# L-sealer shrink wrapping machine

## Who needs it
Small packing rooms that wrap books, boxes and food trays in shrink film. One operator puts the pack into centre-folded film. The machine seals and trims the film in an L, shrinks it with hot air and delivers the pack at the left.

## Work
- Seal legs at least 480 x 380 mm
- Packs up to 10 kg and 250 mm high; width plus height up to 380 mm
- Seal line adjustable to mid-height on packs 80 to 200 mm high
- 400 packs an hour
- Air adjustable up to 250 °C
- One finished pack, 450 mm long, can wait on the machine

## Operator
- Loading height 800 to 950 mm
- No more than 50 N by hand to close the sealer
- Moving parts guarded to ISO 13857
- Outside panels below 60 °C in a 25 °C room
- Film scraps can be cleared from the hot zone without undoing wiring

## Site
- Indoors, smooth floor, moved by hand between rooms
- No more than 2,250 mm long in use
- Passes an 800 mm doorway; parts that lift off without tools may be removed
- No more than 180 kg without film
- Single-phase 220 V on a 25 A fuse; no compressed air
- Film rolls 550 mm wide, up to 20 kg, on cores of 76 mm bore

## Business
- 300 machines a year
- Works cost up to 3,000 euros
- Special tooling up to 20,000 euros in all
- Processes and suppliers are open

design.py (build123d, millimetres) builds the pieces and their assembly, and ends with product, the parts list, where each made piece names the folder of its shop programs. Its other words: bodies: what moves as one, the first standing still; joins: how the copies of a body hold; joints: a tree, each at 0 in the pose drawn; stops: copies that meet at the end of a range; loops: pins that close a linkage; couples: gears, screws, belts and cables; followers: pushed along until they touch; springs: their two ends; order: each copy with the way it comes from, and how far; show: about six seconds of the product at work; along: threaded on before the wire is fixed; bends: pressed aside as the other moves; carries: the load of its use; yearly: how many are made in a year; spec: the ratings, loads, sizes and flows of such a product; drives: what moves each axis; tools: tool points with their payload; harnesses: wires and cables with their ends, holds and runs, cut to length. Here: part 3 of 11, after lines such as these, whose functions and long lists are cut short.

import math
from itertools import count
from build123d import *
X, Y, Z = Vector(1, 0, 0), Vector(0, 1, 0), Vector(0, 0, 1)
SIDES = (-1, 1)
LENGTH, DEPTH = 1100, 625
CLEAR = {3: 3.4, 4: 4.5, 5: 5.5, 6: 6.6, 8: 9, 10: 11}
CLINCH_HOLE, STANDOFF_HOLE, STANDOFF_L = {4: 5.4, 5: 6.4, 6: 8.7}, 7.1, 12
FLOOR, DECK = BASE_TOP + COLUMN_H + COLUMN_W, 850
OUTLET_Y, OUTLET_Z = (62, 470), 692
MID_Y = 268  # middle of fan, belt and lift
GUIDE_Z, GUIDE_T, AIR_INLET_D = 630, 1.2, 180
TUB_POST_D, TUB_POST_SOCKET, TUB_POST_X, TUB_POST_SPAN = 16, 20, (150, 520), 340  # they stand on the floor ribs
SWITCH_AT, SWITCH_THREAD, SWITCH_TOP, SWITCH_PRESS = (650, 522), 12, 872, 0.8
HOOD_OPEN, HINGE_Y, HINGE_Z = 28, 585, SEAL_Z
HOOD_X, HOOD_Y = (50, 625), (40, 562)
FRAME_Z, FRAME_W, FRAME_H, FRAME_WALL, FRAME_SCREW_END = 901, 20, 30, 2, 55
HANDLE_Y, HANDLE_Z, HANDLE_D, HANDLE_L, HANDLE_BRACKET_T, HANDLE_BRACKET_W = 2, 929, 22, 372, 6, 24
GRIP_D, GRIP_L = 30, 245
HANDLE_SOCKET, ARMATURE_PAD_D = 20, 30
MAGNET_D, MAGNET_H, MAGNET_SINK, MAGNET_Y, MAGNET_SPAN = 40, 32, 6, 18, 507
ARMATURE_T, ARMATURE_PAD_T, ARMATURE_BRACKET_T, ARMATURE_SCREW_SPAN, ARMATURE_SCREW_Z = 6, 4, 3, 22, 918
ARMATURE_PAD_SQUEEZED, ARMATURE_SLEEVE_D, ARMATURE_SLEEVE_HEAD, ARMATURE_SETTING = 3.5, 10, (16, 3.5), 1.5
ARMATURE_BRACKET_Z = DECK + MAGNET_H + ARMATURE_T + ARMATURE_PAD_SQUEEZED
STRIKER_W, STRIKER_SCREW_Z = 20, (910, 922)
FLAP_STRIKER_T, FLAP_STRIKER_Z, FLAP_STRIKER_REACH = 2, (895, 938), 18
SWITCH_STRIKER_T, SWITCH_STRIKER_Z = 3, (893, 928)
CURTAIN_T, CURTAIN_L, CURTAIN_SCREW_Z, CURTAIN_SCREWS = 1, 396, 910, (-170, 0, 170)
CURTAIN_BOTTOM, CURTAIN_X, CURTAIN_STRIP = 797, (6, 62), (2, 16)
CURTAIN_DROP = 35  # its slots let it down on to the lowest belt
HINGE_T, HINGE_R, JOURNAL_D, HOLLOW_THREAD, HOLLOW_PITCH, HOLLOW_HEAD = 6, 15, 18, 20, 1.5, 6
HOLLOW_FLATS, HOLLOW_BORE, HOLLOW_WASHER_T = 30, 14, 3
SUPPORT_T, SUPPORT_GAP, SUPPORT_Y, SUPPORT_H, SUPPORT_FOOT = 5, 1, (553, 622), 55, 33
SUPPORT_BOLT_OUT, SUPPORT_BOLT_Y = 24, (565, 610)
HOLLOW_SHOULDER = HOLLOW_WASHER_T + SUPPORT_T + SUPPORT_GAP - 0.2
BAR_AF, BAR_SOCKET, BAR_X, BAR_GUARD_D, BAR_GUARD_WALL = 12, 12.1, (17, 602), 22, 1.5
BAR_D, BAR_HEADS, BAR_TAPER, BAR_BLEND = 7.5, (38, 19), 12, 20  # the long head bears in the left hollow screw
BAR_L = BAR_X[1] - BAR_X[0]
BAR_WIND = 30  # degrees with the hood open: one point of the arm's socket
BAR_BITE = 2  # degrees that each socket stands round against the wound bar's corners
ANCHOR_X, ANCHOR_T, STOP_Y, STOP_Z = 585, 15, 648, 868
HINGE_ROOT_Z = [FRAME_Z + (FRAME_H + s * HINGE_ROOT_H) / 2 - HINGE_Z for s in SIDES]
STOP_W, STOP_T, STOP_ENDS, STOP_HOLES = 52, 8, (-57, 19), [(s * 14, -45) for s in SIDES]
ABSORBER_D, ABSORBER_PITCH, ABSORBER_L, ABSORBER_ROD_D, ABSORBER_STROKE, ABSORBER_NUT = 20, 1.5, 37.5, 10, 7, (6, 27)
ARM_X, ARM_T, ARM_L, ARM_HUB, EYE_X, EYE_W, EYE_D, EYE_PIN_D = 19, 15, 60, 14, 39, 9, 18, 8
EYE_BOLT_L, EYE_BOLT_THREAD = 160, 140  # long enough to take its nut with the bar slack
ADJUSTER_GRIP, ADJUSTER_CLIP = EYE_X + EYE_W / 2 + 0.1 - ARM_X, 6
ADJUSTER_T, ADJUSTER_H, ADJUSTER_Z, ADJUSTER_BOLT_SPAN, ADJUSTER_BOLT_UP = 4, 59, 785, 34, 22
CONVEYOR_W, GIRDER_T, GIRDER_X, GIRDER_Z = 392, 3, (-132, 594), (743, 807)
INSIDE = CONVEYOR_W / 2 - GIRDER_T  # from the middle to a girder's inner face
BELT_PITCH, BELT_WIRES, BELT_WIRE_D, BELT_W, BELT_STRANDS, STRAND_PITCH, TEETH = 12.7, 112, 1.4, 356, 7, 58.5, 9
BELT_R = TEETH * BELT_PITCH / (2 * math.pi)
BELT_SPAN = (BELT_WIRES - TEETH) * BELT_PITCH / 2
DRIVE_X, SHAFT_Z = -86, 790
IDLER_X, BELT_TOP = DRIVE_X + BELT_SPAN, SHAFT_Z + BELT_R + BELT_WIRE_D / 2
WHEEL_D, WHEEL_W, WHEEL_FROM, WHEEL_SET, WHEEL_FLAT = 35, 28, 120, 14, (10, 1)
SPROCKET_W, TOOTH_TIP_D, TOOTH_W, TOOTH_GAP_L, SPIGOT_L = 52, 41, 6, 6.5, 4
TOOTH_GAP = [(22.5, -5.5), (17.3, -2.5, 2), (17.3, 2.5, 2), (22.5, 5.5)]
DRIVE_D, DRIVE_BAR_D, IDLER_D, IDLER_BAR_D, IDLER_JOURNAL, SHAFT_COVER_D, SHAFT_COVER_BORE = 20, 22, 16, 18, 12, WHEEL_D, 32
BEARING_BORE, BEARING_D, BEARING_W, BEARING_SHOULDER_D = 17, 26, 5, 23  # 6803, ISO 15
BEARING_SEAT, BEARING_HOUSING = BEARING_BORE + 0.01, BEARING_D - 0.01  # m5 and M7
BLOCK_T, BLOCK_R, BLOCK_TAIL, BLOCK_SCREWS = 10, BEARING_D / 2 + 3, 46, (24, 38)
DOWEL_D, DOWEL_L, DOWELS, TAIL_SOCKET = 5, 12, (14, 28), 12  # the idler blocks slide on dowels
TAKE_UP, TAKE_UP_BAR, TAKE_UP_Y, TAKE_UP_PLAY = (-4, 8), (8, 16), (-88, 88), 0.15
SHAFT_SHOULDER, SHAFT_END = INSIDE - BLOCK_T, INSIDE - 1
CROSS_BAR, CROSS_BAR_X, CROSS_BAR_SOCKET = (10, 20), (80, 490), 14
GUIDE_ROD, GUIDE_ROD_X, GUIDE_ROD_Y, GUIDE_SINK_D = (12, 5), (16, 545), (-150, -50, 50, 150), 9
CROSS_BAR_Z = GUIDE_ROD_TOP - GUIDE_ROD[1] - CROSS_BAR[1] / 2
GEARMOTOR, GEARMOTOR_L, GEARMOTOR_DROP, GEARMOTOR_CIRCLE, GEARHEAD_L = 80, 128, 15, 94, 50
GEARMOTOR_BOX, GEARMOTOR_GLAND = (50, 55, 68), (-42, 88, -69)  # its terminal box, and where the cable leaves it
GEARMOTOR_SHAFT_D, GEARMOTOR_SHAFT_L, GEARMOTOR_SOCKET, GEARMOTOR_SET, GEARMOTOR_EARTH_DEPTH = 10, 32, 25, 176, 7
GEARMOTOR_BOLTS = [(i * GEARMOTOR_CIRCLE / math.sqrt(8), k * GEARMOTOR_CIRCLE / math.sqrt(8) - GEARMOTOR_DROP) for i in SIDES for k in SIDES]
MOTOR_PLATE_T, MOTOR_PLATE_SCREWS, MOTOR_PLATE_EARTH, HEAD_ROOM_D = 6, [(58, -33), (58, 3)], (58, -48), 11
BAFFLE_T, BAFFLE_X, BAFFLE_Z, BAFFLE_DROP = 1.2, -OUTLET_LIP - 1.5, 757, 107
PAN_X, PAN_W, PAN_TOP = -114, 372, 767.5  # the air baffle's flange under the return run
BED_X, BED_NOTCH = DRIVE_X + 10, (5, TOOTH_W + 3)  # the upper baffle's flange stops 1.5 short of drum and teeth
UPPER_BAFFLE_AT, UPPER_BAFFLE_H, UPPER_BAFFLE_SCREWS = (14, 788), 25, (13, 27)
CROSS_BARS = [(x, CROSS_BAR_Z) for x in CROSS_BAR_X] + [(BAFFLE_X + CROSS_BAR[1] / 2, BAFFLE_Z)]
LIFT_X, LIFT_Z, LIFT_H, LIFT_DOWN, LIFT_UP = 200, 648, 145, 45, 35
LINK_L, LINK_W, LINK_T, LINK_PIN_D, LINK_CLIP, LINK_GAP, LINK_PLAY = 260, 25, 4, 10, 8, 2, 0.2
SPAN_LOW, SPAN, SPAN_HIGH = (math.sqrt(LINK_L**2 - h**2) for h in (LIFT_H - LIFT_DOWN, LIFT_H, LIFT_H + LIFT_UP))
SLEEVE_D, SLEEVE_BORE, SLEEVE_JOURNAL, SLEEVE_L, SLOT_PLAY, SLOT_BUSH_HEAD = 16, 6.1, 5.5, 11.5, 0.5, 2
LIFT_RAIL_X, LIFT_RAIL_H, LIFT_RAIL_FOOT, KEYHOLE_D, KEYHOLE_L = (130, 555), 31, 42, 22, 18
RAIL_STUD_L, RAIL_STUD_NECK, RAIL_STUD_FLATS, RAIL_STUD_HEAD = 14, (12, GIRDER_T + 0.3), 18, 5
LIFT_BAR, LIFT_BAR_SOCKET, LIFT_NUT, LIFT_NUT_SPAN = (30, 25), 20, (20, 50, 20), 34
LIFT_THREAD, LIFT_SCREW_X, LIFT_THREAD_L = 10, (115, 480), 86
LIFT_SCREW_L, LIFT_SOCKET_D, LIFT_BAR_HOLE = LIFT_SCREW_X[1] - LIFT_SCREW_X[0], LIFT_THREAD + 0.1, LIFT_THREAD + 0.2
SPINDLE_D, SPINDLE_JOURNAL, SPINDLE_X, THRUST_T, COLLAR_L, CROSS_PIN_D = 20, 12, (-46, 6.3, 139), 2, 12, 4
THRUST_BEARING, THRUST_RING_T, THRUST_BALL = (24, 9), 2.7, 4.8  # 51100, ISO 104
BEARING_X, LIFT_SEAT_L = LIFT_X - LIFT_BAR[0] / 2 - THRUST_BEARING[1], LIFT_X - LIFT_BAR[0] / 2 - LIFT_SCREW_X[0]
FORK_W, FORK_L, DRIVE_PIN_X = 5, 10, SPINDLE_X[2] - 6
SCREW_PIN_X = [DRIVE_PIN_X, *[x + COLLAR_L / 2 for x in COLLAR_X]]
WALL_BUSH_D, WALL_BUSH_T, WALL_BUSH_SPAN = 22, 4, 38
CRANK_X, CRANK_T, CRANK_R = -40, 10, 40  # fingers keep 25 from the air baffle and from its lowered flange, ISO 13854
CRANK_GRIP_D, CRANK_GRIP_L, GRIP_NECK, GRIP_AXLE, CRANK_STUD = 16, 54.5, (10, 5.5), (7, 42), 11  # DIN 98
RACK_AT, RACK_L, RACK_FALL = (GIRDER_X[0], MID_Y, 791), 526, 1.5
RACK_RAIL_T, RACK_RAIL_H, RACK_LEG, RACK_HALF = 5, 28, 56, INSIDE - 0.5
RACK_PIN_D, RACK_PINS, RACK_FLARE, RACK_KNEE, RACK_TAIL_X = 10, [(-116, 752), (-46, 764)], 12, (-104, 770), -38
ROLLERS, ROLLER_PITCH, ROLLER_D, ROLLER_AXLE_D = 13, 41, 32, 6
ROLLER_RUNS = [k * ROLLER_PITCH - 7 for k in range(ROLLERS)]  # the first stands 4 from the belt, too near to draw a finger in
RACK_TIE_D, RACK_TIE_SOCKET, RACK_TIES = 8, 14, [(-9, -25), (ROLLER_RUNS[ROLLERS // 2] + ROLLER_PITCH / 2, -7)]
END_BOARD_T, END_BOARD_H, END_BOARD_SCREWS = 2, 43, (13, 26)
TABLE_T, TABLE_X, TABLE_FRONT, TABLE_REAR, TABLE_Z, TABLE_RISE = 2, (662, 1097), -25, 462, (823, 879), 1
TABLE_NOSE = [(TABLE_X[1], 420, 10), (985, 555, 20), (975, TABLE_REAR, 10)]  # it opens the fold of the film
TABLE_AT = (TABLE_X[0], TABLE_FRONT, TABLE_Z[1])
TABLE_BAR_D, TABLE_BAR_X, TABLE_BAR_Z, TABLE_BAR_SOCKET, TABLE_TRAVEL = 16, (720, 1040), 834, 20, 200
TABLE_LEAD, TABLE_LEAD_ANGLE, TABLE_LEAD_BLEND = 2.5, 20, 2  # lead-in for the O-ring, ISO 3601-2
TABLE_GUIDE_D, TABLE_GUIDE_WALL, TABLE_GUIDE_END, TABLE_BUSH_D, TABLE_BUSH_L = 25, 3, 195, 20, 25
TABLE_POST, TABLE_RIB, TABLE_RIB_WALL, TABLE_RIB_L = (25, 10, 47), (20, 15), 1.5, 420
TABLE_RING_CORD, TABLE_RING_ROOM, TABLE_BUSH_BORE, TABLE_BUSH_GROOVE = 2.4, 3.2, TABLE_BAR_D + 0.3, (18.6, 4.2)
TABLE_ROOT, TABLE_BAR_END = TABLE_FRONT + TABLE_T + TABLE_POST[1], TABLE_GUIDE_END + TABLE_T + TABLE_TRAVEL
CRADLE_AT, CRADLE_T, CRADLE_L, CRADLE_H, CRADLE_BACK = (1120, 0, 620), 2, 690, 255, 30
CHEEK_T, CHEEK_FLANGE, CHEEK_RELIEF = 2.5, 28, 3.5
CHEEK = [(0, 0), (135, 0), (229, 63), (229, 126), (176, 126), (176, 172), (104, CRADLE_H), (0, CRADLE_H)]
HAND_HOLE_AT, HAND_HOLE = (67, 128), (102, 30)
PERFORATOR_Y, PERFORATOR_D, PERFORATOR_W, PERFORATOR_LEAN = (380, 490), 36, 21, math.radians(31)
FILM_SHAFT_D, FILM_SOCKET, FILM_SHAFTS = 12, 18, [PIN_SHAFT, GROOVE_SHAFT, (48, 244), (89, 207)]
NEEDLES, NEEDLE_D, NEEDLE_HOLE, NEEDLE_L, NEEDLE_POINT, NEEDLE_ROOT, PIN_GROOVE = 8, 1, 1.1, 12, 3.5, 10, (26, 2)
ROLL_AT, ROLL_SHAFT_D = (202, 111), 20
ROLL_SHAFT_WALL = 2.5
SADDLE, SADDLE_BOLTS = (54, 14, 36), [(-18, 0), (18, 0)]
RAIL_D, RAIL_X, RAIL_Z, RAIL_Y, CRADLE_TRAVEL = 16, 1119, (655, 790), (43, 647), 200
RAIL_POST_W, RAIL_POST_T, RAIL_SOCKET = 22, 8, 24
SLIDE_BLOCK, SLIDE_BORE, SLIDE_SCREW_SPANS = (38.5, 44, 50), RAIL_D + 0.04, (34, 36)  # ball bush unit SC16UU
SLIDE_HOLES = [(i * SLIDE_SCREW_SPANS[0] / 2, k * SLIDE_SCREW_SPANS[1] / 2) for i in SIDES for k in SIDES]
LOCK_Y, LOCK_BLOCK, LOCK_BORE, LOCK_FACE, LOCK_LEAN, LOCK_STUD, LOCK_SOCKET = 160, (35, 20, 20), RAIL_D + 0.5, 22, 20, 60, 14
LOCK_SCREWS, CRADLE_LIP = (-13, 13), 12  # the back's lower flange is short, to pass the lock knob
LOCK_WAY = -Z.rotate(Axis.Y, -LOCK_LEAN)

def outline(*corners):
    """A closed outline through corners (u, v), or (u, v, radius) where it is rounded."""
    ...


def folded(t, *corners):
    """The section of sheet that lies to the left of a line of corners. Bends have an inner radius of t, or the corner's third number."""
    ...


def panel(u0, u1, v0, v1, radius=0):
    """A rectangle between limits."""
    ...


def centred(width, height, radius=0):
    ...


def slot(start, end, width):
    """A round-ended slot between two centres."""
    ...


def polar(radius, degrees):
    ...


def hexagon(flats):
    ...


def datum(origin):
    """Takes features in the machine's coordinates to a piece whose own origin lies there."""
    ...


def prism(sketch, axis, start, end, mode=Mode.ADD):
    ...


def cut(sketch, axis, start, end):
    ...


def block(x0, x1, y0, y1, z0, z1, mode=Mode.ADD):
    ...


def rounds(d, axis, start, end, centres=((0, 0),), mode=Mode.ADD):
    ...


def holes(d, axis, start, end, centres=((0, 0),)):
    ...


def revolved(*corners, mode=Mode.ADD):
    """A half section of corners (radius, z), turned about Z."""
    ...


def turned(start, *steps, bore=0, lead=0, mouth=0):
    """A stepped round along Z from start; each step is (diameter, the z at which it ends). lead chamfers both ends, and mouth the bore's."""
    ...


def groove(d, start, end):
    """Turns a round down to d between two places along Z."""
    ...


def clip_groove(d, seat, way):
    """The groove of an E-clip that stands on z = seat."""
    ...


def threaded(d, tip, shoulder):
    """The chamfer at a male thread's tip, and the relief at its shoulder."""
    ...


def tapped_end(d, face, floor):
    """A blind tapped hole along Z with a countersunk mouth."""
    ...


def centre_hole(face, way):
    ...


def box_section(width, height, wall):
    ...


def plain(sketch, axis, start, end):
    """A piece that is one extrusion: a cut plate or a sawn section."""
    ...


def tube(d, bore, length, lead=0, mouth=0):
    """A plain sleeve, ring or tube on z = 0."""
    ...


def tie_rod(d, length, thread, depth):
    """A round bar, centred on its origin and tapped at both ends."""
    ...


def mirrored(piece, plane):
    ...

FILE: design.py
def make_handle_bracket():
    eye, half = (HANDLE_Y - HOOD_Y[0], HANDLE_Z - FRAME_Z - FRAME_H / 2), HANDLE_BRACKET_T / 2
    with BuildPart() as p:
        prism(slot(eye, (-eye[0], -eye[1]), HANDLE_BRACKET_W), X, -half, half)
        split(bisect_by=Plane.XZ)
        holes(CLEAR[6], X, -half, half, [eye])
    return p.part


def make_handle_bar():
    return tie_rod(HANDLE_D, HANDLE_L, 6, HANDLE_SOCKET)


def make_handle_grip():
    r, half = GRIP_D / 2, GRIP_L / 2
    with BuildPart() as p:
        revolved((HANDLE_D / 2, -half), (r, -half, 3), (r, half, 3), (HANDLE_D / 2, half))
    return p.part


def make_armature():
    return tube(MAGNET_D, 6, ARMATURE_T, lead=0.5, mouth=0.2)


def make_armature_pad():
    """It lets the armature settle flat on its magnet."""
    return tube(ARMATURE_PAD_D, CLEAR[ARMATURE_SLEEVE_D], ARMATURE_PAD_T)


def make_armature_sleeve():
    """The armature's screw draws down on it, not on the rubber."""
    with BuildPart() as p:
        turned(-ARMATURE_BRACKET_T - ARMATURE_PAD_SQUEEZED, (ARMATURE_SLEEVE_D, 0), ARMATURE_SLEEVE_HEAD, bore=CLEAR[6])
    return p.part


def make_armature_bracket():
    """Its slots set how deep the wire sinks into the sponge."""
    t, half, back = ARMATURE_BRACKET_T, MAGNET_D / 2, HOOD_Y[0] - MAGNET_Y
    screws = ARMATURE_SCREW_Z - ARMATURE_BRACKET_Z
    with BuildPart() as p:
        prism(folded(t, (0, 0), (back, 0), (back, screws + 11)), X, -half, half)
        prism(outline((-half, 0), (-half, -half, half), (half, -half, half), (half, 0)), Z, 0, t)
        holes(CLEAR[ARMATURE_SLEEVE_D], Z, 0, t)
        with GridLocations(ARMATURE_SCREW_SPAN, 0, 2, 1):
            cut(slot(*[(0, screws + s * ARMATURE_SETTING) for s in SIDES], CLEAR[5]), Y, back - t, back)
    return p.part


def striker(t, foot, bottom, top):
    """An angle whose back lies at y = 0 and whose foot points to -y."""
    prism(folded(t, *foot, (0, 0), (0, top - bottom)), X, -STRIKER_W / 2, STRIKER_W / 2)
    holes(CLEAR[4], Y, -t, 0, [(0, z - bottom) for z in STRIKER_SCREW_Z])


def make_flap_striker():
    with BuildPart() as p:
        striker(FLAP_STRIKER_T, [(-FLAP_STRIKER_REACH, 10), (-FLAP_STRIKER_REACH, 0)], *FLAP_STRIKER_Z)  # its rounded toe slides on the flap
    return p.part


def make_switch_striker():
    bolt = SWITCH_AT[0] - HOOD_X[1]
    with BuildPart() as p:
        striker(SWITCH_STRIKER_T, [(-bolt - 9, 0)], *SWITCH_STRIKER_Z)
        holes(6, Z, 0, SWITCH_STRIKER_T, [(0, -bolt)])
    return p.part


def make_curtain():
    """A strip hung as a loop, both edges under the clamp strip. With the thumb screws slack it slides down until it lies on the belt."""
    t, bottom = CURTAIN_T, CURTAIN_BOTTOM - CURTAIN_SCREW_Z
    left, right = (x - HOOD_X[0] for x in CURTAIN_X)
    top, outer = CURTAIN_DROP + CURTAIN_STRIP[1] / 2, -2 * t - 0.05
    loop = folded(t, (outer, top), (outer, -18, 10), (left, -70, 40), (left, bottom, 26), (right, bottom, 26), (right, -70, 40), (0, -38, 20),
        (0, top))
    with BuildPart() as p:
        prism(loop, Y, -CURTAIN_L / 2, CURTAIN_L / 2)
        cut(Sketch([slot((s, 0), (s, CURTAIN_DROP), CLEAR[4]) for s in CURTAIN_SCREWS]), X, outer, 0)
    return p.part


def make_curtain_strip():
    t, high = CURTAIN_STRIP
    with BuildPart() as p:
        prism(centred(CURTAIN_L, high, 2), X, -t, 0)
        holes(CLEAR[4], X, -t, 0, [(s, 0) for s in CURTAIN_SCREWS])
    return p.part


def hinge_outline():
    """From the hinge axis up to the back of the rear tube."""
    r, back, (low, high) = HINGE_R, HOOD_Y[1] - HINGE_Y, HINGE_ROOT_Z
    return outline((back, high), (back, low), (-r, r, 6), (-r, -r, r), (r, -r, r), (r, 8, r), (back + 8, high, 4))


def make_hinge_plate():
    with BuildPart() as p:
        prism(hinge_outline(), X, 0, HINGE_T)
        holes(JOURNAL_D, X, 0, HINGE_T)
    return p.part


ANCHOR_SOCKET, *ARM_SOCKETS = (Rot(0, 0, angle) * hexagon(BAR_SOCKET) for angle in (HOOD_OPEN + BAR_BITE, -BAR_BITE, BAR_WIND - BAR_BITE))


def make_bar_anchor():
    """It keys the torsion bar to the hood by a tongue, welded into both walls of the rear tube; its tail comes down flat on the shock absorber."""
    back = HOOD_Y[1] - HINGE_Y
    with BuildPart() as p:
        prism(hinge_outline(), X, 0, ANCHOR_T)
        prism(panel(back - FRAME_W, back, *HINGE_ROOT_Z), X, 0, ANCHOR_T)
        prism(Rot(0, 0, HOOD_OPEN) * panel(0, STOP_Y - HINGE_Y + 9, STOP_Z - HINGE_Z, 4, 3), X, 0, ANCHOR_T)
        cut(ANCHOR_SOCKET, X, 0, ANCHOR_T)
    return p.part


def make_opening_stop():
    """It holds the shock absorber behind the body, away from the heat. The released hood rises with 7 J."""
    with BuildPart() as p:
        prism(panel(-STOP_W / 2, STOP_W / 2, *STOP_ENDS, 8), Z, 0, STOP_T)
        holes(ABSORBER_D + 0.5, Z, 0, STOP_T)
        holes(CLEAR[6], Z, 0, STOP_T, STOP_HOLES)
    return p.part


def make_absorber():
    """Its front face, z = 0, is the stop at the end of the stroke."""
    with BuildPart() as p:
        turned(-ABSORBER_L, (ABSORBER_D - 2, 9 - ABSORBER_L), (ABSORBER_D, 0), lead=1)
        holes(ABSORBER_ROD_D + 0.05, Z, -3 * ABSORBER_STROKE, 0)
    return p.part


def make_absorber_rod():
    with BuildPart() as p:
        turned(-3 * ABSORBER_STROKE, (ABSORBER_ROD_D, 0), lead=0.5)
    return p.part


def make_bar_guard():
    return tube(BAR_GUARD_D, BAR_GUARD_D - 2 * BAR_GUARD_WALL, ANCHOR_X - HOOD_X[0] - HINGE_T)


def bar_waist():
    """The corners (radius, z) of what is turned away between the bar's two heads."""
    start, end, rim = BAR_HEADS[0], BAR_L - BAR_HEADS[1], HOLLOW_BORE / 2
    return (rim, start), (BAR_D / 2, start + BAR_TAPER, BAR_BLEND), (BAR_D / 2, end - BAR_TAPER, BAR_BLEND), (rim, end)


def make_torsion_bar():
    """At 0.84 N m a degree it gives 25 N m open and 49 shut, against the hood's weight of 19.5 and 25.5: 305 to 590 MPa in the ground shank."""
    with BuildPart() as p:
        prism(hexagon(BAR_AF), Z, 0, BAR_L)
        revolved(*bar_waist(), mode=Mode.SUBTRACT)
        centre_hole(0, 1)
        centre_hole(BAR_L, -1)
    return p.part

def make_pivot_support_right():
    t, (front, rear) = SUPPORT_T, (y - HINGE_Y for y in SUPPORT_Y)
    with BuildPart() as p:
        prism(folded(t, (0, SUPPORT_H), (0, 0), (SUPPORT_FOOT, 0)), Y, front, rear)
        prism(outline((front, 0), (rear, 0), (rear, 22, 6), (16, 46, 12), (front, SUPPORT_H, 8)), X, 0, SUPPORT_FOOT, Mode.INTERSECT)
        holes(HOLLOW_THREAD, X, 0, t, [(0, HINGE_Z - DECK)])
        holes(CLEAR[6], Z, 0, t, [(SUPPORT_BOLT_OUT, y - HINGE_Y) for y in SUPPORT_BOLT_Y])
    return p.part


def make_pivot_support_left():
    return mirrored(make_pivot_support_right(), Plane.YZ)


def make_hollow_screw():
    """The hood turns on its journal, and the torsion bar passes through it."""
    tip = -HOLLOW_SHOULDER - HINGE_T
    with BuildPart() as p:
        turned(tip, (JOURNAL_D - 0.1, -HOLLOW_SHOULDER), (HOLLOW_THREAD, HOLLOW_HEAD), lead=0.5)
        threaded(HOLLOW_THREAD, -HOLLOW_SHOULDER, 0)
        prism(hexagon(HOLLOW_FLATS), Z, 0, HOLLOW_HEAD)
        holes(HOLLOW_BORE, Z, tip, HOLLOW_HEAD)
    return p.part


def make_adjuster_arm():
    """Its twelve-point socket goes on the bar one point higher, and the eye bolt draws it down level."""
    with BuildPart() as p:
        prism(slot((0, 0), (ARM_L, 0), 2 * ARM_HUB), X, 0, ARM_T)
        for socket in ARM_SOCKETS:
            cut(socket, X, 0, ARM_T)
        holes(EYE_PIN_D, X, 0, ARM_T, [(ARM_L, 0)])
        with Locations(Rot(-BAR_BITE, 0, 0)):
            holes(5, Z, 0, ARM_HUB + 2, [(ARM_T / 2, 0)])
    return p.part


def clevis_pin(d, grip, clip):
    with BuildPart() as p:
        turned(-grip - 3.5, (d - 0.06, 0), (d + 3, 2.5), lead=0.5)
        clip_groove(clip, -grip, -1)
    return p.part


def make_adjuster_pin():
    return clevis_pin(EYE_PIN_D, ADJUSTER_GRIP, ADJUSTER_CLIP)


def make_adjuster_base():
    t, half, rod = ADJUSTER_T, ADJUSTER_BOLT_SPAN / 2 + 11, HINGE_Y + ARM_L - DEPTH
    with BuildPart() as p:
        prism(folded(t, (0, ADJUSTER_H), (0, 0), (rod + 13, 0)), X, -half, half)
        holes(CLEAR[8], Z, 0, t, [(0, rod)])
        holes(CLEAR[6], Y, 0, t, [(s * ADJUSTER_BOLT_SPAN / 2, ADJUSTER_BOLT_UP) for s in SIDES])
    return p.part


def make_eye_bolt():
    with BuildPart() as p:
        rounds(EYE_D, X, -EYE_W / 2, EYE_W / 2)
        rounds(8, Z, -EYE_BOLT_L, 0)
        holes(EYE_PIN_D, X, -EYE_W / 2, EYE_W / 2)
    return p.part


# Conveyor


def girder(motor_side):
    through, pivot = (Y, 0, GIRDER_T), LIFT_Z + LIFT_H
    with BuildPart() as p, datum((DRIVE_X, 0, SHAFT_Z)):
        prism(panel(*GIRDER_X, *GIRDER_Z, 2), *through)
        holes(CLEAR[5], *through, RACK_PINS + [(DRIVE_X + s, SHAFT_Z) for s in BLOCK_SCREWS] + CROSS_BARS)
        holes(CLEAR[4], *through, [(UPPER_BAFFLE_AT[0] + s, UPPER_BAFFLE_AT[1]) for s in UPPER_BAFFLE_SCREWS])
        holes(CLEAR[6], *through, [(LIFT_X, pivot)])
        holes(2 * LINK_PIN_D, *through, [(LIFT_X + SPAN_LOW / 2, GIRDER_Z[0])])  # clears the scissors' pin with the belt at its lowest
        cut(slot((LIFT_X + SPAN_HIGH - 2, pivot), (LIFT_X + SPAN_LOW + 2, pivot), LINK_PIN_D + 0.1), *through)
        cut(slot(*[(IDLER_X - dowel + end, SHAFT_Z) for dowel, end in zip(reversed(DOWELS), TAKE_UP)], DOWEL_D + 0.2), *through)
        if motor_side:
            holes(GEARMOTOR_SHAFT_D + 4, *through, [(DRIVE_X, SHAFT_Z)])
            holes(CLINCH_HOLE[5], *through, [(DRIVE_X + u, SHAFT_Z + v) for u, v in MOTOR_PLATE_SCREWS])
    return p.part


def make_girder_front():
    return girder(motor_side=False)


def make_girder_rear():
    return girder(motor_side=True)


def make_rack_pin():
    return tube(RACK_PIN_D, 5, RACK_RAIL_T + 1, lead=0.3, mouth=0.2)


def make_cross_bar():
    wide, high = CROSS_BAR
    with BuildPart() as p:
        prism(centred(wide, high), Y, -INSIDE, INSIDE)
        holes(4, Z, -high / 2, high / 2, [(0, y) for y in GUIDE_ROD_Y])
        for s in SIDES:
            holes(5, Y, s * INSIDE, s * (INSIDE - CROSS_BAR_SOCKET))
        holes(CLEAR[6], X, -wide / 2, wide / 2, [(y, SHAFT_Z - CROSS_BAR_Z) for y in TAKE_UP_Y])
    return p.part


def make_take_up_bar():
    """Its two bolts push the idler from the cross bar. A spanner reaches their nuts from above, through the belt, to tension and track it."""
    (t, high), half = TAKE_UP_BAR, INSIDE - 0.5
    with BuildPart() as p:
        block(-t, 0, -half, half, -high / 2, high / 2)
        holes(CLEAR[4], X, -t, 0, [(s * (INSIDE - TAKE_UP_PLAY - BLOCK_T / 2), 0) for s in SIDES])
        holes(6, X, -t, 0, [(y, 0) for y in TAKE_UP_Y])
    return p.part


def make_guide_rod():
    wide, t = GUIDE_ROD
    with BuildPart() as p:
        block(0, GUIDE_ROD_X[1] - GUIDE_ROD_X[0], -wide / 2, wide / 2, -t, 0)
        with Locations(*[(x - GUIDE_ROD_X[0], 0) for x in CROSS_BAR_X]):
            CounterSinkHole(CLEAR[4] / 2, GUIDE_SINK_D / 2, counter_sink_angle=90)
    return p.part


def shaft_block(radius):
    """A block inside the belt's loop, its back on z = 0 and its tail along +x."""
    prism(outline((-radius, -radius, radius), (BLOCK_TAIL, -radius, 2), (BLOCK_TAIL, radius, 2), (-radius, radius, radius)), Z, 0, BLOCK_T)


def make_bearing_block():
    with BuildPart() as p:
        shaft_block(BLOCK_R)
        holes(5, Z, 0, BLOCK_T, [(s, 0) for s in BLOCK_SCREWS])
        holes(BEARING_SHOULDER_D, Z, 0, BLOCK_T)
        holes(BEARING_HOUSING, Z, BLOCK_T - BEARING_W, BLOCK_T)
    return p.part


def make_idler_block():
    with BuildPart() as p:
        shaft_block(IDLER_JOURNAL)
        holes(IDLER_JOURNAL, Z, 0, BLOCK_T)
        holes(DOWEL_D, Z, 0, BLOCK_T, [(s, 0) for s in DOWELS])
        holes(4, X, BLOCK_TAIL - TAIL_SOCKET, BLOCK_TAIL, [(0, BLOCK_T / 2)])
    return p.part


def make_bearing_inner():
    return tube(19.9, BEARING_BORE, BEARING_W)


def make_bearing_outer():
    return tube(BEARING_D, 20, BEARING_W, lead=0.3)


def wheel_flats(d):
    """Flats on +x for the set screws of a shaft's two wheels."""
    long, deep = WHEEL_FLAT
    with Locations(*[(0, 0, s * (WHEEL_FROM + WHEEL_SET)) for s in SIDES]):
        cut(centred(d, long), X, d / 2 - deep, d)


def make_drive_shaft():
    """The gearmotor's shaft goes into its +z end."""
    hub, shoulder, end, seat, abutment = WHEEL_FROM - SPIGOT_L, SHAFT_SHOULDER, SHAFT_END, DRIVE_D - 0.03, DRIVE_D - 1
    with BuildPart() as p:
        turned(-end, (BEARING_SEAT, -shoulder), (abutment, 1 - shoulder), (seat, -hub), (DRIVE_BAR_D, hub), (seat, shoulder - 1),
            (abutment, shoulder), (BEARING_SEAT, end), lead=0.5)
        centre_hole(-end, 1)
        wheel_flats(DRIVE_D)
        holes(GEARMOTOR_SHAFT_D, Z, end - GEARMOTOR_SOCKET, end)
        holes(5, X, 0, DRIVE_D, [(0, GEARMOTOR_SET)])
    return p.part


def make_idler_shaft():
    shoulder, journal, seat = SHAFT_SHOULDER - 0.3, IDLER_JOURNAL - 0.08, IDLER_D - 0.03
    with BuildPart() as p:
        turned(-SHAFT_END, (journal, -shoulder), (seat, -WHEEL_FROM), (IDLER_BAR_D, WHEEL_FROM), (seat, shoulder), (journal, SHAFT_END), lead=0.5)
        for s in SIDES:
            centre_hole(s * SHAFT_END, -s)
        wheel_flats(IDLER_D)
    return p.part


def make_sprocket():
    """Its two rows of teeth pull the cross wires close to their links, so that a stalled belt isn't kinked. Its spigot carries the shaft cover."""
    rows = (TOOTH_TIP_D, TOOTH_W), (WHEEL_D, SPROCKET_W - TOOTH_W), (TOOTH_TIP_D, SPROCKET_W)
    with BuildPart() as p:
        turned(-SPIGOT_L, (SHAFT_COVER_BORE - 0.2, 0), *rows, bore=DRIVE_D, lead=1, mouth=0.5)
        with PolarLocations(0, TEETH):
            cut(outline(*TOOTH_GAP), Z, 0, TOOTH_GAP_L)
            cut(outline(*TOOTH_GAP), Z, SPROCKET_W - TOOTH_GAP_L, SPROCKET_W)
        holes(5, X, 0, WHEEL_D, [(0, WHEEL_SET)])
    return p.part


def make_belt_wheel():
    with BuildPart() as p:
        turned(0, (WHEEL_D, WHEEL_W), bore=IDLER_D, lead=1, mouth=0.5)
        holes(5, X, 0, WHEEL_D / 2, [(0, WHEEL_SET)])
    return p.part


def make_shaft_cover():
    """With the sprockets it makes one drum that fills the belt's nose."""
    return tube(SHAFT_COVER_D, SHAFT_COVER_BORE, 2 * WHEEL_FROM)


def belt_wire(k):
    """The place of a cross wire, counted from the top of the sprocket the way the belt runs."""
    run, wrap = k * BELT_PITCH, math.pi * BELT_R
    if run < wrap:
        return polar(BELT_R, 90 + 180 * run / wrap)
    if run < wrap + BELT_SPAN:
        return run - wrap, -BELT_R
    if run < 2 * wrap + BELT_SPAN:
        x, z = polar(BELT_R, 180 * (run - wrap - BELT_SPAN) / wrap - 90)
        return BELT_SPAN + x, z
    return 2 * (wrap + BELT_SPAN) - run, BELT_R


def make_mesh_belt():
    ends = (0, 0), (BELT_SPAN, 0)
    with BuildPart() as p:
        with GridLocations(0, STRAND_PITCH, 1, BELT_STRANDS):
            prism(slot(*ends, 2 * BELT_R + 1.1) - slot(*ends, 2 * BELT_R - 1.1), Y, -1.4, 1.4)
        rounds(BELT_WIRE_D, Y, -BELT_W / 2, BELT_W / 2, [belt_wire(k) for k in range(BELT_WIRES)])
    return p.part


def make_motor_plate():
    half, through = GEARMOTOR / 2 + 2, (Y, 0, MOTOR_PLATE_T)
    with BuildPart() as p:
        prism(panel(-half, MOTOR_PLATE_SCREWS[0][0] + 12, -half - GEARMOTOR_DROP, half - GEARMOTOR_DROP, 4), *through)
        holes(GEARMOTOR_SHAFT_D + 4, *through)
        cut(slot(*[(s, 0) for s in BLOCK_SCREWS], HEAD_ROOM_D), *through)  # room for the screws of the bearing block and the rack's pins
        holes(HEAD_ROOM_D, *through, [(x - DRIVE_X, z - SHAFT_Z) for x, z in RACK_PINS])
        holes(5, *through, GEARMOTOR_BOLTS + [MOTOR_PLATE_EARTH])
        holes(CLEAR[5], *through, MOTOR_PLATE_SCREWS)
    return p.part


def make_gearmotor():
    r, (wide, long, drop), (tip, y, z) = GEARMOTOR / 2 - 0.5, GEARMOTOR_BOX, GEARMOTOR_GLAND
    with BuildPart() as p:
        with Locations((0, 0, -GEARMOTOR_DROP)):
            prism(centred(GEARMOTOR, GEARMOTOR, 6), Y, 0, GEARHEAD_L)
            cut(centred(2 * GEARMOTOR, 2 * GEARMOTOR) - centred(2 * r, 2 * r, 5.5), Y, GEARHEAD_L - 7.5, GEARHEAD_L - 7)  # seam of the motor's flange
            with Locations(Plane((0, 0, 0), z_dir=Y)):
                turned(GEARHEAD_L, (2 * r - 3, GEARHEAD_L + 8), (2 * r, GEARMOTOR_L - 16))
                revolved((0, GEARHEAD_L), (r - 1.5, GEARHEAD_L), (r - 1.5, GEARMOTOR_L, 6), (0, GEARMOTOR_L))
            prism(Pos(0, y) * centred(wide, long, 4), Z, 3 - drop, 0)  # terminal box with the capacitor, and its lid
            prism(Pos(0, y) * centred(wide + 2, long + 2, 5), Z, -drop, 3 - drop)
        prism(Pos(y, z) * hexagon(17), X, -wide / 2 - 5, -wide / 2)
        rounds(15, X, tip, -wide / 2, [(y, z)])
        holes(5, X, wide / 2 - GEARMOTOR_EARTH_DEPTH, wide / 2, [(y, z)])  # outer earth terminal
        holes(CLEAR[5], Y, 0, GEARHEAD_L, GEARMOTOR_BOLTS)
        holes(GEARMOTOR_SHAFT_D + 0.05, Y, 0, 30)
    return p.part


def make_gearmotor_shaft():
    d, tip = GEARMOTOR_SHAFT_D, -GEARMOTOR_SHAFT_L
    with BuildPart() as p:
        turned(tip, (d - 0.02, 30), lead=0.5)
        block(d / 2 - 1, d, -d / 2, d / 2, tip, tip + 25, Mode.SUBTRACT)
    return p.part


def make_air_baffle():
    """It hangs from a cross bar and shuts the outlet below the belt at any height. Its flange keeps the hand on the crank from the belt."""
    through, top = (X, -BAFFLE_T, 0), PAN_TOP - BAFFLE_Z
    with BuildPart() as p:
        prism(folded(BAFFLE_T, (0, 0), (0, top), (PAN_X - BAFFLE_X, top)), Y, -PAN_W / 2, PAN_W / 2)
        prism(panel(3 - INSIDE, INSIDE - 3, -BAFFLE_DROP, 6, 3), *through)
        prism(panel(OUTLET_Y[0] - MID_Y + 0.5, OUTLET_Y[1] - MID_Y - 0.5, -BAFFLE_DROP, GIRDER_Z[0] - BAFFLE_Z - 0.5, 2), *through)
        cut(slot((0, -BAFFLE_DROP), (0, LIFT_Z + LIFT_DOWN - BAFFLE_Z), SPINDLE_D + 2), *through)
        holes(CLEAR[4], *through, [(y, 0) for y in GUIDE_ROD_Y])
    return p.part


def make_upper_baffle():
    """It shuts the outlet between the belt's two runs. Its flange lies on the bearing blocks, close under the top run and right up to
    the sprockets, so that no finger gets through the mesh and into the nip."""
    (x, z), (deep, wide), t = UPPER_BAFFLE_AT, BED_NOTCH, BAFFLE_T
    tab, top, edge = UPPER_BAFFLE_SCREWS[1] + 8, SHAFT_Z + BLOCK_R + t - z, BED_X - x
    with BuildPart() as p:
        prism(folded(t, (tab, INSIDE), (0, INSIDE), (0, -INSIDE), (tab, -INSIDE)), Z, -UPPER_BAFFLE_H / 2, UPPER_BAFFLE_H / 2)
        prism(folded(t, (t, 0), (t, top), (edge, top)), Y, 3 - INSIDE, INSIDE - 3)
        with Locations(*[(edge, s * (WHEEL_FROM + row)) for s in SIDES for row in (TOOTH_W / 2, SPROCKET_W - TOOTH_W / 2)]):
            cut(centred(2 * deep, wide, 1), Z, top - t, top)
        holes(CLINCH_HOLE[4], Y, -INSIDE, INSIDE, [(s, 0) for s in UPPER_BAFFLE_SCREWS])
    return p.part


# Belt lift


def make_rail_stud():
    """Its neck clamps the air guide on a post, and a lift rail's keyhole slides under its head."""
    high = RAIL_STUD_NECK[1]
    with BuildPart() as p:
        turned(-RAIL_STUD_L, (8, 0), RAIL_STUD_NECK)
        threaded(8, -RAIL_STUD_L, 0)
        prism(hexagon(RAIL_STUD_FLATS), Z, high, high + RAIL_STUD_HEAD)
    return p.part


def make_lift_rail_front():
    """It stands on the air guide, and the lift spindle keeps it pushed home on the studs."""
    t, bottom = GIRDER_T, GUIDE_Z + GUIDE_T
    with BuildPart() as p, datum((LIFT_X, 0, LIFT_Z)):
        prism(folded(t, (0, bottom + LIFT_RAIL_H), (0, bottom), (LIFT_RAIL_FOOT, bottom)), X, *LIFT_RAIL_X)
        holes(CLEAR[6], Y, 0, t, [(LIFT_X, LIFT_Z)])
        cut(slot((LIFT_X + SPAN_HIGH + 0.1, LIFT_Z), (LIFT_X + SPAN_LOW - 0.1, LIFT_Z), LINK_PIN_D + 0.1), Y, 0, t)  # its ends stop the lift
        with Locations(*[(x, (CONVEYOR_W - TUB_POST_SPAN) / 2) for x in TUB_POST_X]):
            cut(slot((0, 0), (KEYHOLE_L, 0), RAIL_STUD_NECK[0] + 0.5), Z, bottom, bottom + t)
            holes(KEYHOLE_D, Z, bottom, bottom + t, [(KEYHOLE_L, 0)])
    return p.part


def make_lift_rail_rear():
    return mirrored(make_lift_rail_front(), Plane.XZ)


def make_lift_link():
    ends = (-LINK_L / 2, 0), (LINK_L / 2, 0)
    with BuildPart() as p:
        prism(slot(*ends, LINK_W), Y, -LINK_T / 2, LINK_T / 2)
        holes(LINK_PIN_D, Y, -LINK_T / 2, LINK_T / 2, [*ends, (0, 0)])
    return p.part


def make_link_pin():
    return clevis_pin(LINK_PIN_D, 2 * (LINK_T + LINK_PLAY) + LINK_GAP + LINK_PLAY, LINK_CLIP)


def make_pivot_sleeve():
    with BuildPart() as p:
        turned(0, (LINK_PIN_D - 0.08, SLEEVE_JOURNAL), (SLEEVE_D, SLEEVE_L), bore=SLEEVE_BORE)
    return p.part


def make_slot_bush():
    with BuildPart() as p:
        turned(-GIRDER_T - 2 * SLOT_PLAY, (LINK_PIN_D - 0.1, 0), (SLEEVE_D, SLOT_BUSH_HEAD), bore=SLEEVE_BORE)
    return p.part


def lift_bar(half):
    """A hand's full force on the crank, with the lift at its stop, bends it with 4500 N."""
    wide, high = LIFT_BAR
    prism(centred(wide, high), Y, -half, half)
    holes(LIFT_BAR_HOLE, X, -wide / 2, wide / 2)
    for s in SIDES:
        holes(6, Y, s * half, s * (half - LIFT_BAR_SOCKET))


def make_thrust_bar():
    with BuildPart() as p:
        lift_bar(INSIDE - SLEEVE_L)
    return p.part


def make_carriage_bar():
    with BuildPart() as p:
        lift_bar(INSIDE - SLEEVE_L - SLOT_PLAY)
        holes(5, X, 0, LIFT_BAR[0] / 2, [(s * LIFT_NUT_SPAN / 2, 0) for s in SIDES])
    return p.part


def make_pivot_rod():
    return tie_rod(SLEEVE_D, 2 * (INSIDE - SLEEVE_L), 6, LIFT_BAR_SOCKET)


def make_slot_rod():
    return tie_rod(SLEEVE_D, 2 * (INSIDE - SLEEVE_L - SLOT_PLAY), 6, LIFT_BAR_SOCKET)


def make_lift_nut():
    long, wide, high = LIFT_NUT
    with BuildPart() as p:
        prism(centred(wide, high), X, 0, long)
        holes(LIFT_THREAD, X, 0, long)
        holes(CLEAR[5], X, 0, long, [(s * LIFT_NUT_SPAN / 2, 0) for s in SIDES])
    return p.part


def make_lift_screw():
    with BuildPart() as p:
        turned(0, (LIFT_THREAD - 0.04, LIFT_SEAT_L), (LIFT_THREAD, LIFT_SCREW_L), lead=1)
        threaded(LIFT_THREAD, LIFT_SCREW_L, LIFT_SCREW_L - LIFT_THREAD_L)
        centre_hole(0, 1)
        centre_hole(LIFT_SCREW_L, -1)
        holes(CROSS_PIN_D, Y, -LIFT_THREAD, LIFT_THREAD, [(0, x - LIFT_SCREW_X[0]) for x in SCREW_PIN_X])
    return p.part


def make_lift_collar():
    """One bears on the thrust bearing; the other keeps the screw from winding itself out when the lift is at its lowest."""
    with BuildPart() as p:
        turned(0, (SPINDLE_D, COLLAR_L), bore=LIFT_SOCKET_D, lead=0.5, mouth=0.3)
        holes(CROSS_PIN_D, Y, -SPINDLE_D, SPINDLE_D, [(0, COLLAR_L / 2)])
    return p.part


def make_lift_spindle():
    """Its fork plugs over the screw's cross pin. With the belt right up it draws out with the wall bush; the unplugged conveyor then slides
    off its studs and lifts out through the outlet, for cleaning."""
    start, shoulder, end = SPINDLE_X
    with BuildPart() as p:
        turned(start, (SPINDLE_JOURNAL - 0.07, shoulder), (SPINDLE_D, end), lead=0.5)
        holes(LIFT_SOCKET_D, Z, LIFT_SCREW_X[0], end)
        cut(centred(FORK_W, SPINDLE_D), Z, end - FORK_L, end)
        holes(CROSS_PIN_D, Y, -SPINDLE_D, SPINDLE_D, [(0, CRANK_X)])
    return p.part


def ball_track(grow, mode):
    with Locations((0, 0, THRUST_BEARING[1] / 2)):
        Torus((LIFT_THREAD + THRUST_BEARING[0]) / 4, THRUST_BALL / 2 + grow, mode=mode)


def make_thrust_bearing():
    with BuildPart() as p:
        turned(0, (THRUST_BEARING[0], THRUST_RING_T), bore=LIFT_THREAD, lead=0.3)
        ball_track(0, Mode.ADD)
    return p.part


def make_thrust_ring():
    d, high = THRUST_BEARING
    with BuildPart() as p:
        turned(high - THRUST_RING_T, (d, high), bore=LIFT_THREAD + 1, lead=0.3)
        ball_track(0.02, Mode.SUBTRACT)
    return p.part


def make_thrust_washer():
    return tube(SPINDLE_D, LIFT_BAR_HOLE, THRUST_T)


def make_wall_bush():
    screws = [(s * WALL_BUSH_SPAN / 2, 0) for s in SIDES]
    with BuildPart() as p:
        turned(0.3 - SPINDLE_X[1], (WALL_BUSH_D, 0), (WALL_BUSH_SPAN + 12, WALL_BUSH_T), bore=SPINDLE_JOURNAL, lead=0.5, mouth=0.5)
        holes(CLEAR[4], Z, 0, WALL_BUSH_T, screws)
    return p.part


def make_crank_arm():
    through = (Z, -CRANK_T / 2, CRANK_T / 2)
    with BuildPart() as p:
        prism(slot((0, 0), (-CRANK_R, 0), SPINDLE_D), *through)
        holes(SPINDLE_JOURNAL, *through)
        holes(6, *through, [(-CRANK_R, 0)])
        holes(CROSS_PIN_D, Y, -SPINDLE_D, SPINDLE_D)
    return p.part


def make_grip_axle():
    d, end = GRIP_AXLE
    with BuildPart() as p:
        turned(-CRANK_STUD, (6, 0), GRIP_NECK, GRIP_AXLE, (d + 2, end + 4), lead=0.5)
        cut(hexagon(3), Z, end + 1, end + 4)
    return p.part


def make_crank_grip():
    (neck, start), (d, end), r = GRIP_NECK, GRIP_AXLE, CRANK_GRIP_D / 2
    with BuildPart() as p:
        revolved((0, start + 0.1), (neck / 2, start + 0.1), (neck / 2, 14, 20), (r, 34, 40), (r, CRANK_GRIP_L, 6), (0, CRANK_GRIP_L))
        holes(d + 0.06, Z, start, end)
        holes(d + 2.5, Z, end - 0.1, CRANK_GRIP_L)
    return p.part


# Outfeed rack


def down_rack(run, up=0):
    """The (x, z) of a place on the sloping rack, from the end of the girders."""
    place = Vector(-run, up).rotate(Axis.Z, RACK_FALL)
    return place.X, place.Y


def make_rack_rail_front():
    """Its tail is pushed home under the girder's inner pin with the far end raised; its weight then drops the flared notch on the outer pin.
    The knee follows the bearing block, so that a lean of 300 N on the rack's end gives no more than 200 MPa."""
    half, end, through, r = RACK_RAIL_H / 2, RACK_L - 2 * END_BOARD_T - 0.5, (Y, 0, RACK_RAIL_T), RACK_PIN_D / 2
    (x1, z1), (x2, z2), (knee, crook), (tip, _) = ((x - RACK_AT[0], z - RACK_AT[2]) for x, z in (*RACK_PINS, RACK_KNEE, (RACK_TAIL_X, 0)))
    leg = (0, -half, 2), (0, -RACK_LEG, 3), (x1, -RACK_LEG), (x1, z1)
    seat, step, flare = r + 0.2, x2 - r - 1.5, math.radians(RACK_FLARE)
    tail = (tip, z1, 2), (tip, z2 - r, 2), (step, z2 - r, seat), (step, crook, 1), (knee, crook, BLOCK_R), (knee, half, 4), (0, half)
    apex, mouth = z1 + r - seat + seat / math.sin(flare), RACK_LEG * math.tan(flare)
    with BuildPart() as p:
        prism(outline(down_rack(end, half), down_rack(end, -half), *leg, *tail), *through)
        cut(outline((x1 - mouth, apex - RACK_LEG), (x1 + mouth, apex - RACK_LEG), (x1, apex, seat)), *through)
        holes(ROLLER_AXLE_D + 0.1, *through, [down_rack(run) for run in ROLLER_RUNS])
        holes(4, *through, [down_rack(RACK_L - s) for s in END_BOARD_SCREWS])
        with Locations(*[Plane((x, 0, z), z_dir=-Y) for x, z in (down_rack(*tie) for tie in RACK_TIES)]):
            CounterSinkHole(CLEAR[4] / 2, GUIDE_SINK_D / 2, counter_sink_angle=90)
    return p.part


def make_rack_rail_rear():
    return mirrored(make_rack_rail_front(), Plane.XZ)


def make_rack_tie():
    """Two of them hold the rails on the rollers' axles when the rack is off the machine."""
    return tie_rod(RACK_TIE_D, 2 * (RACK_HALF - RACK_RAIL_T), 4, RACK_TIE_SOCKET)


def make_end_board():
    t, half, low = END_BOARD_T, RACK_HALF + END_BOARD_T, -RACK_RAIL_H / 2
    tab = END_BOARD_SCREWS[1] + 8
    with BuildPart() as p:
        prism(folded(t, (tab, half), (0, half), (0, -half), (tab, -half)), Z, low, low + END_BOARD_H)
        block(12, tab, -half, half, -low, END_BOARD_H, Mode.SUBTRACT)
        holes(CLEAR[4], Y, -half, half, [(s, 0) for s in END_BOARD_SCREWS])
    return p.part


def make_roller():
    half = RACK_HALF - RACK_RAIL_T - 2.1
    with BuildPart() as p:
        turned(-half, (ROLLER_D, half), bore=ROLLER_AXLE_D + 0.1, lead=1.5)
    return p.part


def make_roller_axle():
    d, inner = ROLLER_AXLE_D, RACK_HALF - RACK_RAIL_T
    with BuildPart() as p:
        turned(0.5 - RACK_HALF, (d, -inner), (10, 2 - inner), (d, inner - 2), (10, inner), (d, RACK_HALF - 0.5), lead=0.6)
    return p.part


# Loading table


def make_table_plate():
    (x0, x1), (low, top), far = TABLE_X, TABLE_Z, DEPTH
    section = folded(TABLE_T, (far, top + (far - TABLE_FRONT) * math.tan(math.radians(TABLE_RISE))), (TABLE_FRONT, top), (TABLE_FRONT, low), (0, low))
    with BuildPart() as p, datum(TABLE_AT):
        prism(section, X, x0, x1)
        prism(outline((x0, TABLE_REAR, 5), (x0, TABLE_FRONT), (x1, TABLE_FRONT), *TABLE_NOSE), Z, low, top + 20, Mode.INTERSECT)
    return p.part


def make_table_cap():
    wide, high = -TABLE_FRONT - TABLE_T - 1, TABLE_Z[1] - TABLE_Z[0] - 2 * TABLE_T
    return plain(outline((0, 0, TABLE_T), (wide, 0), (wide, high), (0, high, TABLE_T)), X, 0, TABLE_T)


def make_table_post():
    wide, t, high = TABLE_POST
    return plain(centred(wide, high), Y, -t, 0)


def make_table_rib():
    wide, high = TABLE_RIB
    with BuildPart() as p:
        prism(Pos(0, -high / 2) * box_section(wide, high, TABLE_RIB_WALL), Y, -1, TABLE_RIB_L)
        split(bisect_by=Plane.XZ.rotated((-TABLE_RISE, 0, 0)), keep=Keep.BOTTOM)
    return p.part


def make_table_bar():
    length, r, taper = TABLE_BAR_END - TABLE_ROOT, TABLE_BAR_D / 2, TABLE_LEAD * math.tan(math.radians(TABLE_LEAD_ANGLE))
    with BuildPart() as p:
        revolved((0, 0), (r, 0), (r, length - TABLE_LEAD, TABLE_LEAD_BLEND), (r - taper, length), (0, length))
        tapped_end(8, length, length - TABLE_BAR_SOCKET)
    return p.part


def make_table_bush():
    """A set screw stands in its groove, so that the bar can't drag it out."""
    root, wide = TABLE_BUSH_GROOVE
    with BuildPart() as p:
        turned(0, (TABLE_BUSH_D + 0.08, TABLE_BUSH_L), bore=TABLE_BUSH_BORE, lead=0.5, mouth=0.3)
        groove(root, (TABLE_BUSH_L - wide) / 2, (TABLE_BUSH_L + wide) / 2)
    return p.part


# Film cradle


def make_cradle_back():
    section = folded(CRADLE_T, (CRADLE_BACK - CRADLE_LIP, 0), (CRADLE_BACK, 0), (CRADLE_BACK, CRADLE_H), (0, CRADLE_H))
    return plain(section, Y, CHEEK_T, CRADLE_L - CHEEK_T)

def make_cheek_rear():
    """Its outer face lies on z = 0; the top and the slope have flanges."""
    t, relief = CHEEK_T, CHEEK_RELIEF
    corners = [Vector(*CHEEK[5]), Vector(*CHEEK[6]), Vector(CRADLE_BACK + 0.5 - relief, CRADLE_H)]
    edges = [(Plane(a, x_dir=b - a, z_dir=Z).location, (b - a).length) for a, b in zip(corners, corners[1:])]
    with BuildPart() as p:
        prism(outline(CHEEK[0], *[(*c, 2) for c in CHEEK[1:5]], *CHEEK[5:]), Z, 0, t)
        for edge, length in edges:
            with Locations(edge):
                block(0, length, -t, 2.5 * t, 0, t, Mode.SUBTRACT)
        for (edge, length), (start, end) in zip(edges, ((relief, t / 2), (t / 2, relief))):
            with Locations(edge):
                prism(folded(t, (0, CHEEK_FLANGE), (0, 0), (3 * t, 0)), X, relief, length - relief)
                block(start, length - end, 0, t, 3 * t, CHEEK_FLANGE)  # the flanges run on and close the corner
        holes(CLEAR[5], Z, 0, t, FILM_SHAFTS)
        holes(CLEAR[6], Z, 0, t, [(ROLL_AT[0] + u, ROLL_AT[1] + v) for u, v in SADDLE_BOLTS])
    return p.part


def make_cheek_front():
    with BuildPart() as p:
        mirror(make_cheek_rear(), about=Plane.XY)
        cut(Pos(*HAND_HOLE_AT) * centred(HAND_HOLE[1], HAND_HOLE[0], HAND_HOLE[1] / 2), Z, -CHEEK_T, 0)
    return p.part


def make_rail_post():
    """A lug on the cradle's back; a rail is screwed between two of them."""
    r, foot = RAIL_POST_W / 2, CRADLE_AT[0] + CRADLE_BACK - CRADLE_T - RAIL_X
    with BuildPart() as p:
        prism(outline((-r, -r, 6), (foot, -2 * r), (foot, 2 * r), (-r, r, 6)), Z, 0, RAIL_POST_T)
        holes(CLEAR[8], Z, 0, RAIL_POST_T)
    return p.part


def make_cradle_rail():
    return tie_rod(RAIL_D, RAIL_Y[1] - RAIL_Y[0], 8, RAIL_SOCKET)


def make_slide_block():
    """An aluminium housing with a sealed ball bush in it."""
    (deep, long, high), rail = SLIDE_BLOCK, [(RAIL_X - LENGTH, 0)]
    side = (0, high / 2), (deep - 6, high / 2), (deep - 6, high / 4), (deep, high / 6)
    with BuildPart() as p:
        prism(outline(*side, *[(x, -z) for x, z in reversed(side)]), Y, -long / 2, long / 2)
        holes(SLIDE_BORE, Y, -long / 2, long / 2, rail)
        for s in SIDES:
            holes(RAIL_D + 12, Y, s * long / 2, s * (long / 2 - 3.5), rail)
        holes(5, X, 0, deep, SLIDE_HOLES)
    return p.part


def make_lock_block():
    """The rail passes through its origin. The underside leans, so that the knob stands clear of the wall."""
    (deep, long, top), back, lean = LOCK_BLOCK, LENGTH - RAIL_X, math.radians(LOCK_LEAN)
    underside = [(x, x * math.tan(lean) - LOCK_FACE / math.cos(lean)) for x in (back, back + deep)]
    with BuildPart() as p:
        prism(outline(*underside, (back + deep, top), (back, top)), Y, -long / 2, long / 2)
        holes(LOCK_BORE, Y, -long / 2, long / 2)
        holes(5, X, back, back + LOCK_SOCKET, [(0, z) for z in LOCK_SCREWS])
        with Locations(Plane((0, 0, 0), z_dir=LOCK_WAY)):
            holes(6, Z, 0, LOCK_FACE)
    return p.part


def make_film_shaft():
    return tie_rod(FILM_SHAFT_D, CRADLE_L - 2 * CHEEK_T, 5, FILM_SOCKET)


def make_pin_wheel():
    with BuildPart() as p:
        turned(-PERFORATOR_W / 2, (PERFORATOR_D, PERFORATOR_W / 2), bore=FILM_SHAFT_D + 0.1, lead=1, mouth=0.2)
        with PolarLocations(0, NEEDLES, 180 / NEEDLES):
            holes(NEEDLE_HOLE, X, NEEDLE_ROOT, PERFORATOR_D / 2)
    return p.part


def make_needle():
    with BuildPart() as p:
        revolved((0, 0), (NEEDLE_D / 2, 0), (NEEDLE_D / 2, NEEDLE_L - NEEDLE_POINT), (0, NEEDLE_L))
    return p.part


def make_grooved_wheel():
    half, (root, wide) = PERFORATOR_W / 2, PIN_GROOVE
    with BuildPart() as p:
        turned(-half, (PERFORATOR_D, half), bore=FILM_SHAFT_D + 0.1, lead=1, mouth=0.2)
        groove(root, -wide / 2, wide / 2)
    return p.part


def make_o_ring(bore, cord):
    with BuildPart() as p:
        Torus((bore + cord) / 2, cord / 2)
    return p.part


def make_saddle():
    wide, t, high = SADDLE
    with BuildPart() as p:
        prism(centred(wide, high, 2), Y, -t / 2, t / 2)
        cut(slot((0, 0.1), (0, high), ROLL_SHAFT_D + 0.2), Y, -t / 2, t / 2)
        holes(6, Y, -t / 2, t / 2, SADDLE_BOLTS)
    return p.part


def make_roll_shaft():
    half = CRADLE_L / 2 - CHEEK_T - 0.5
    with BuildPart() as p:
        turned(-half, (ROLL_SHAFT_D, half), bore=ROLL_SHAFT_D - 2 * ROLL_SHAFT_WALL)
    return p.part
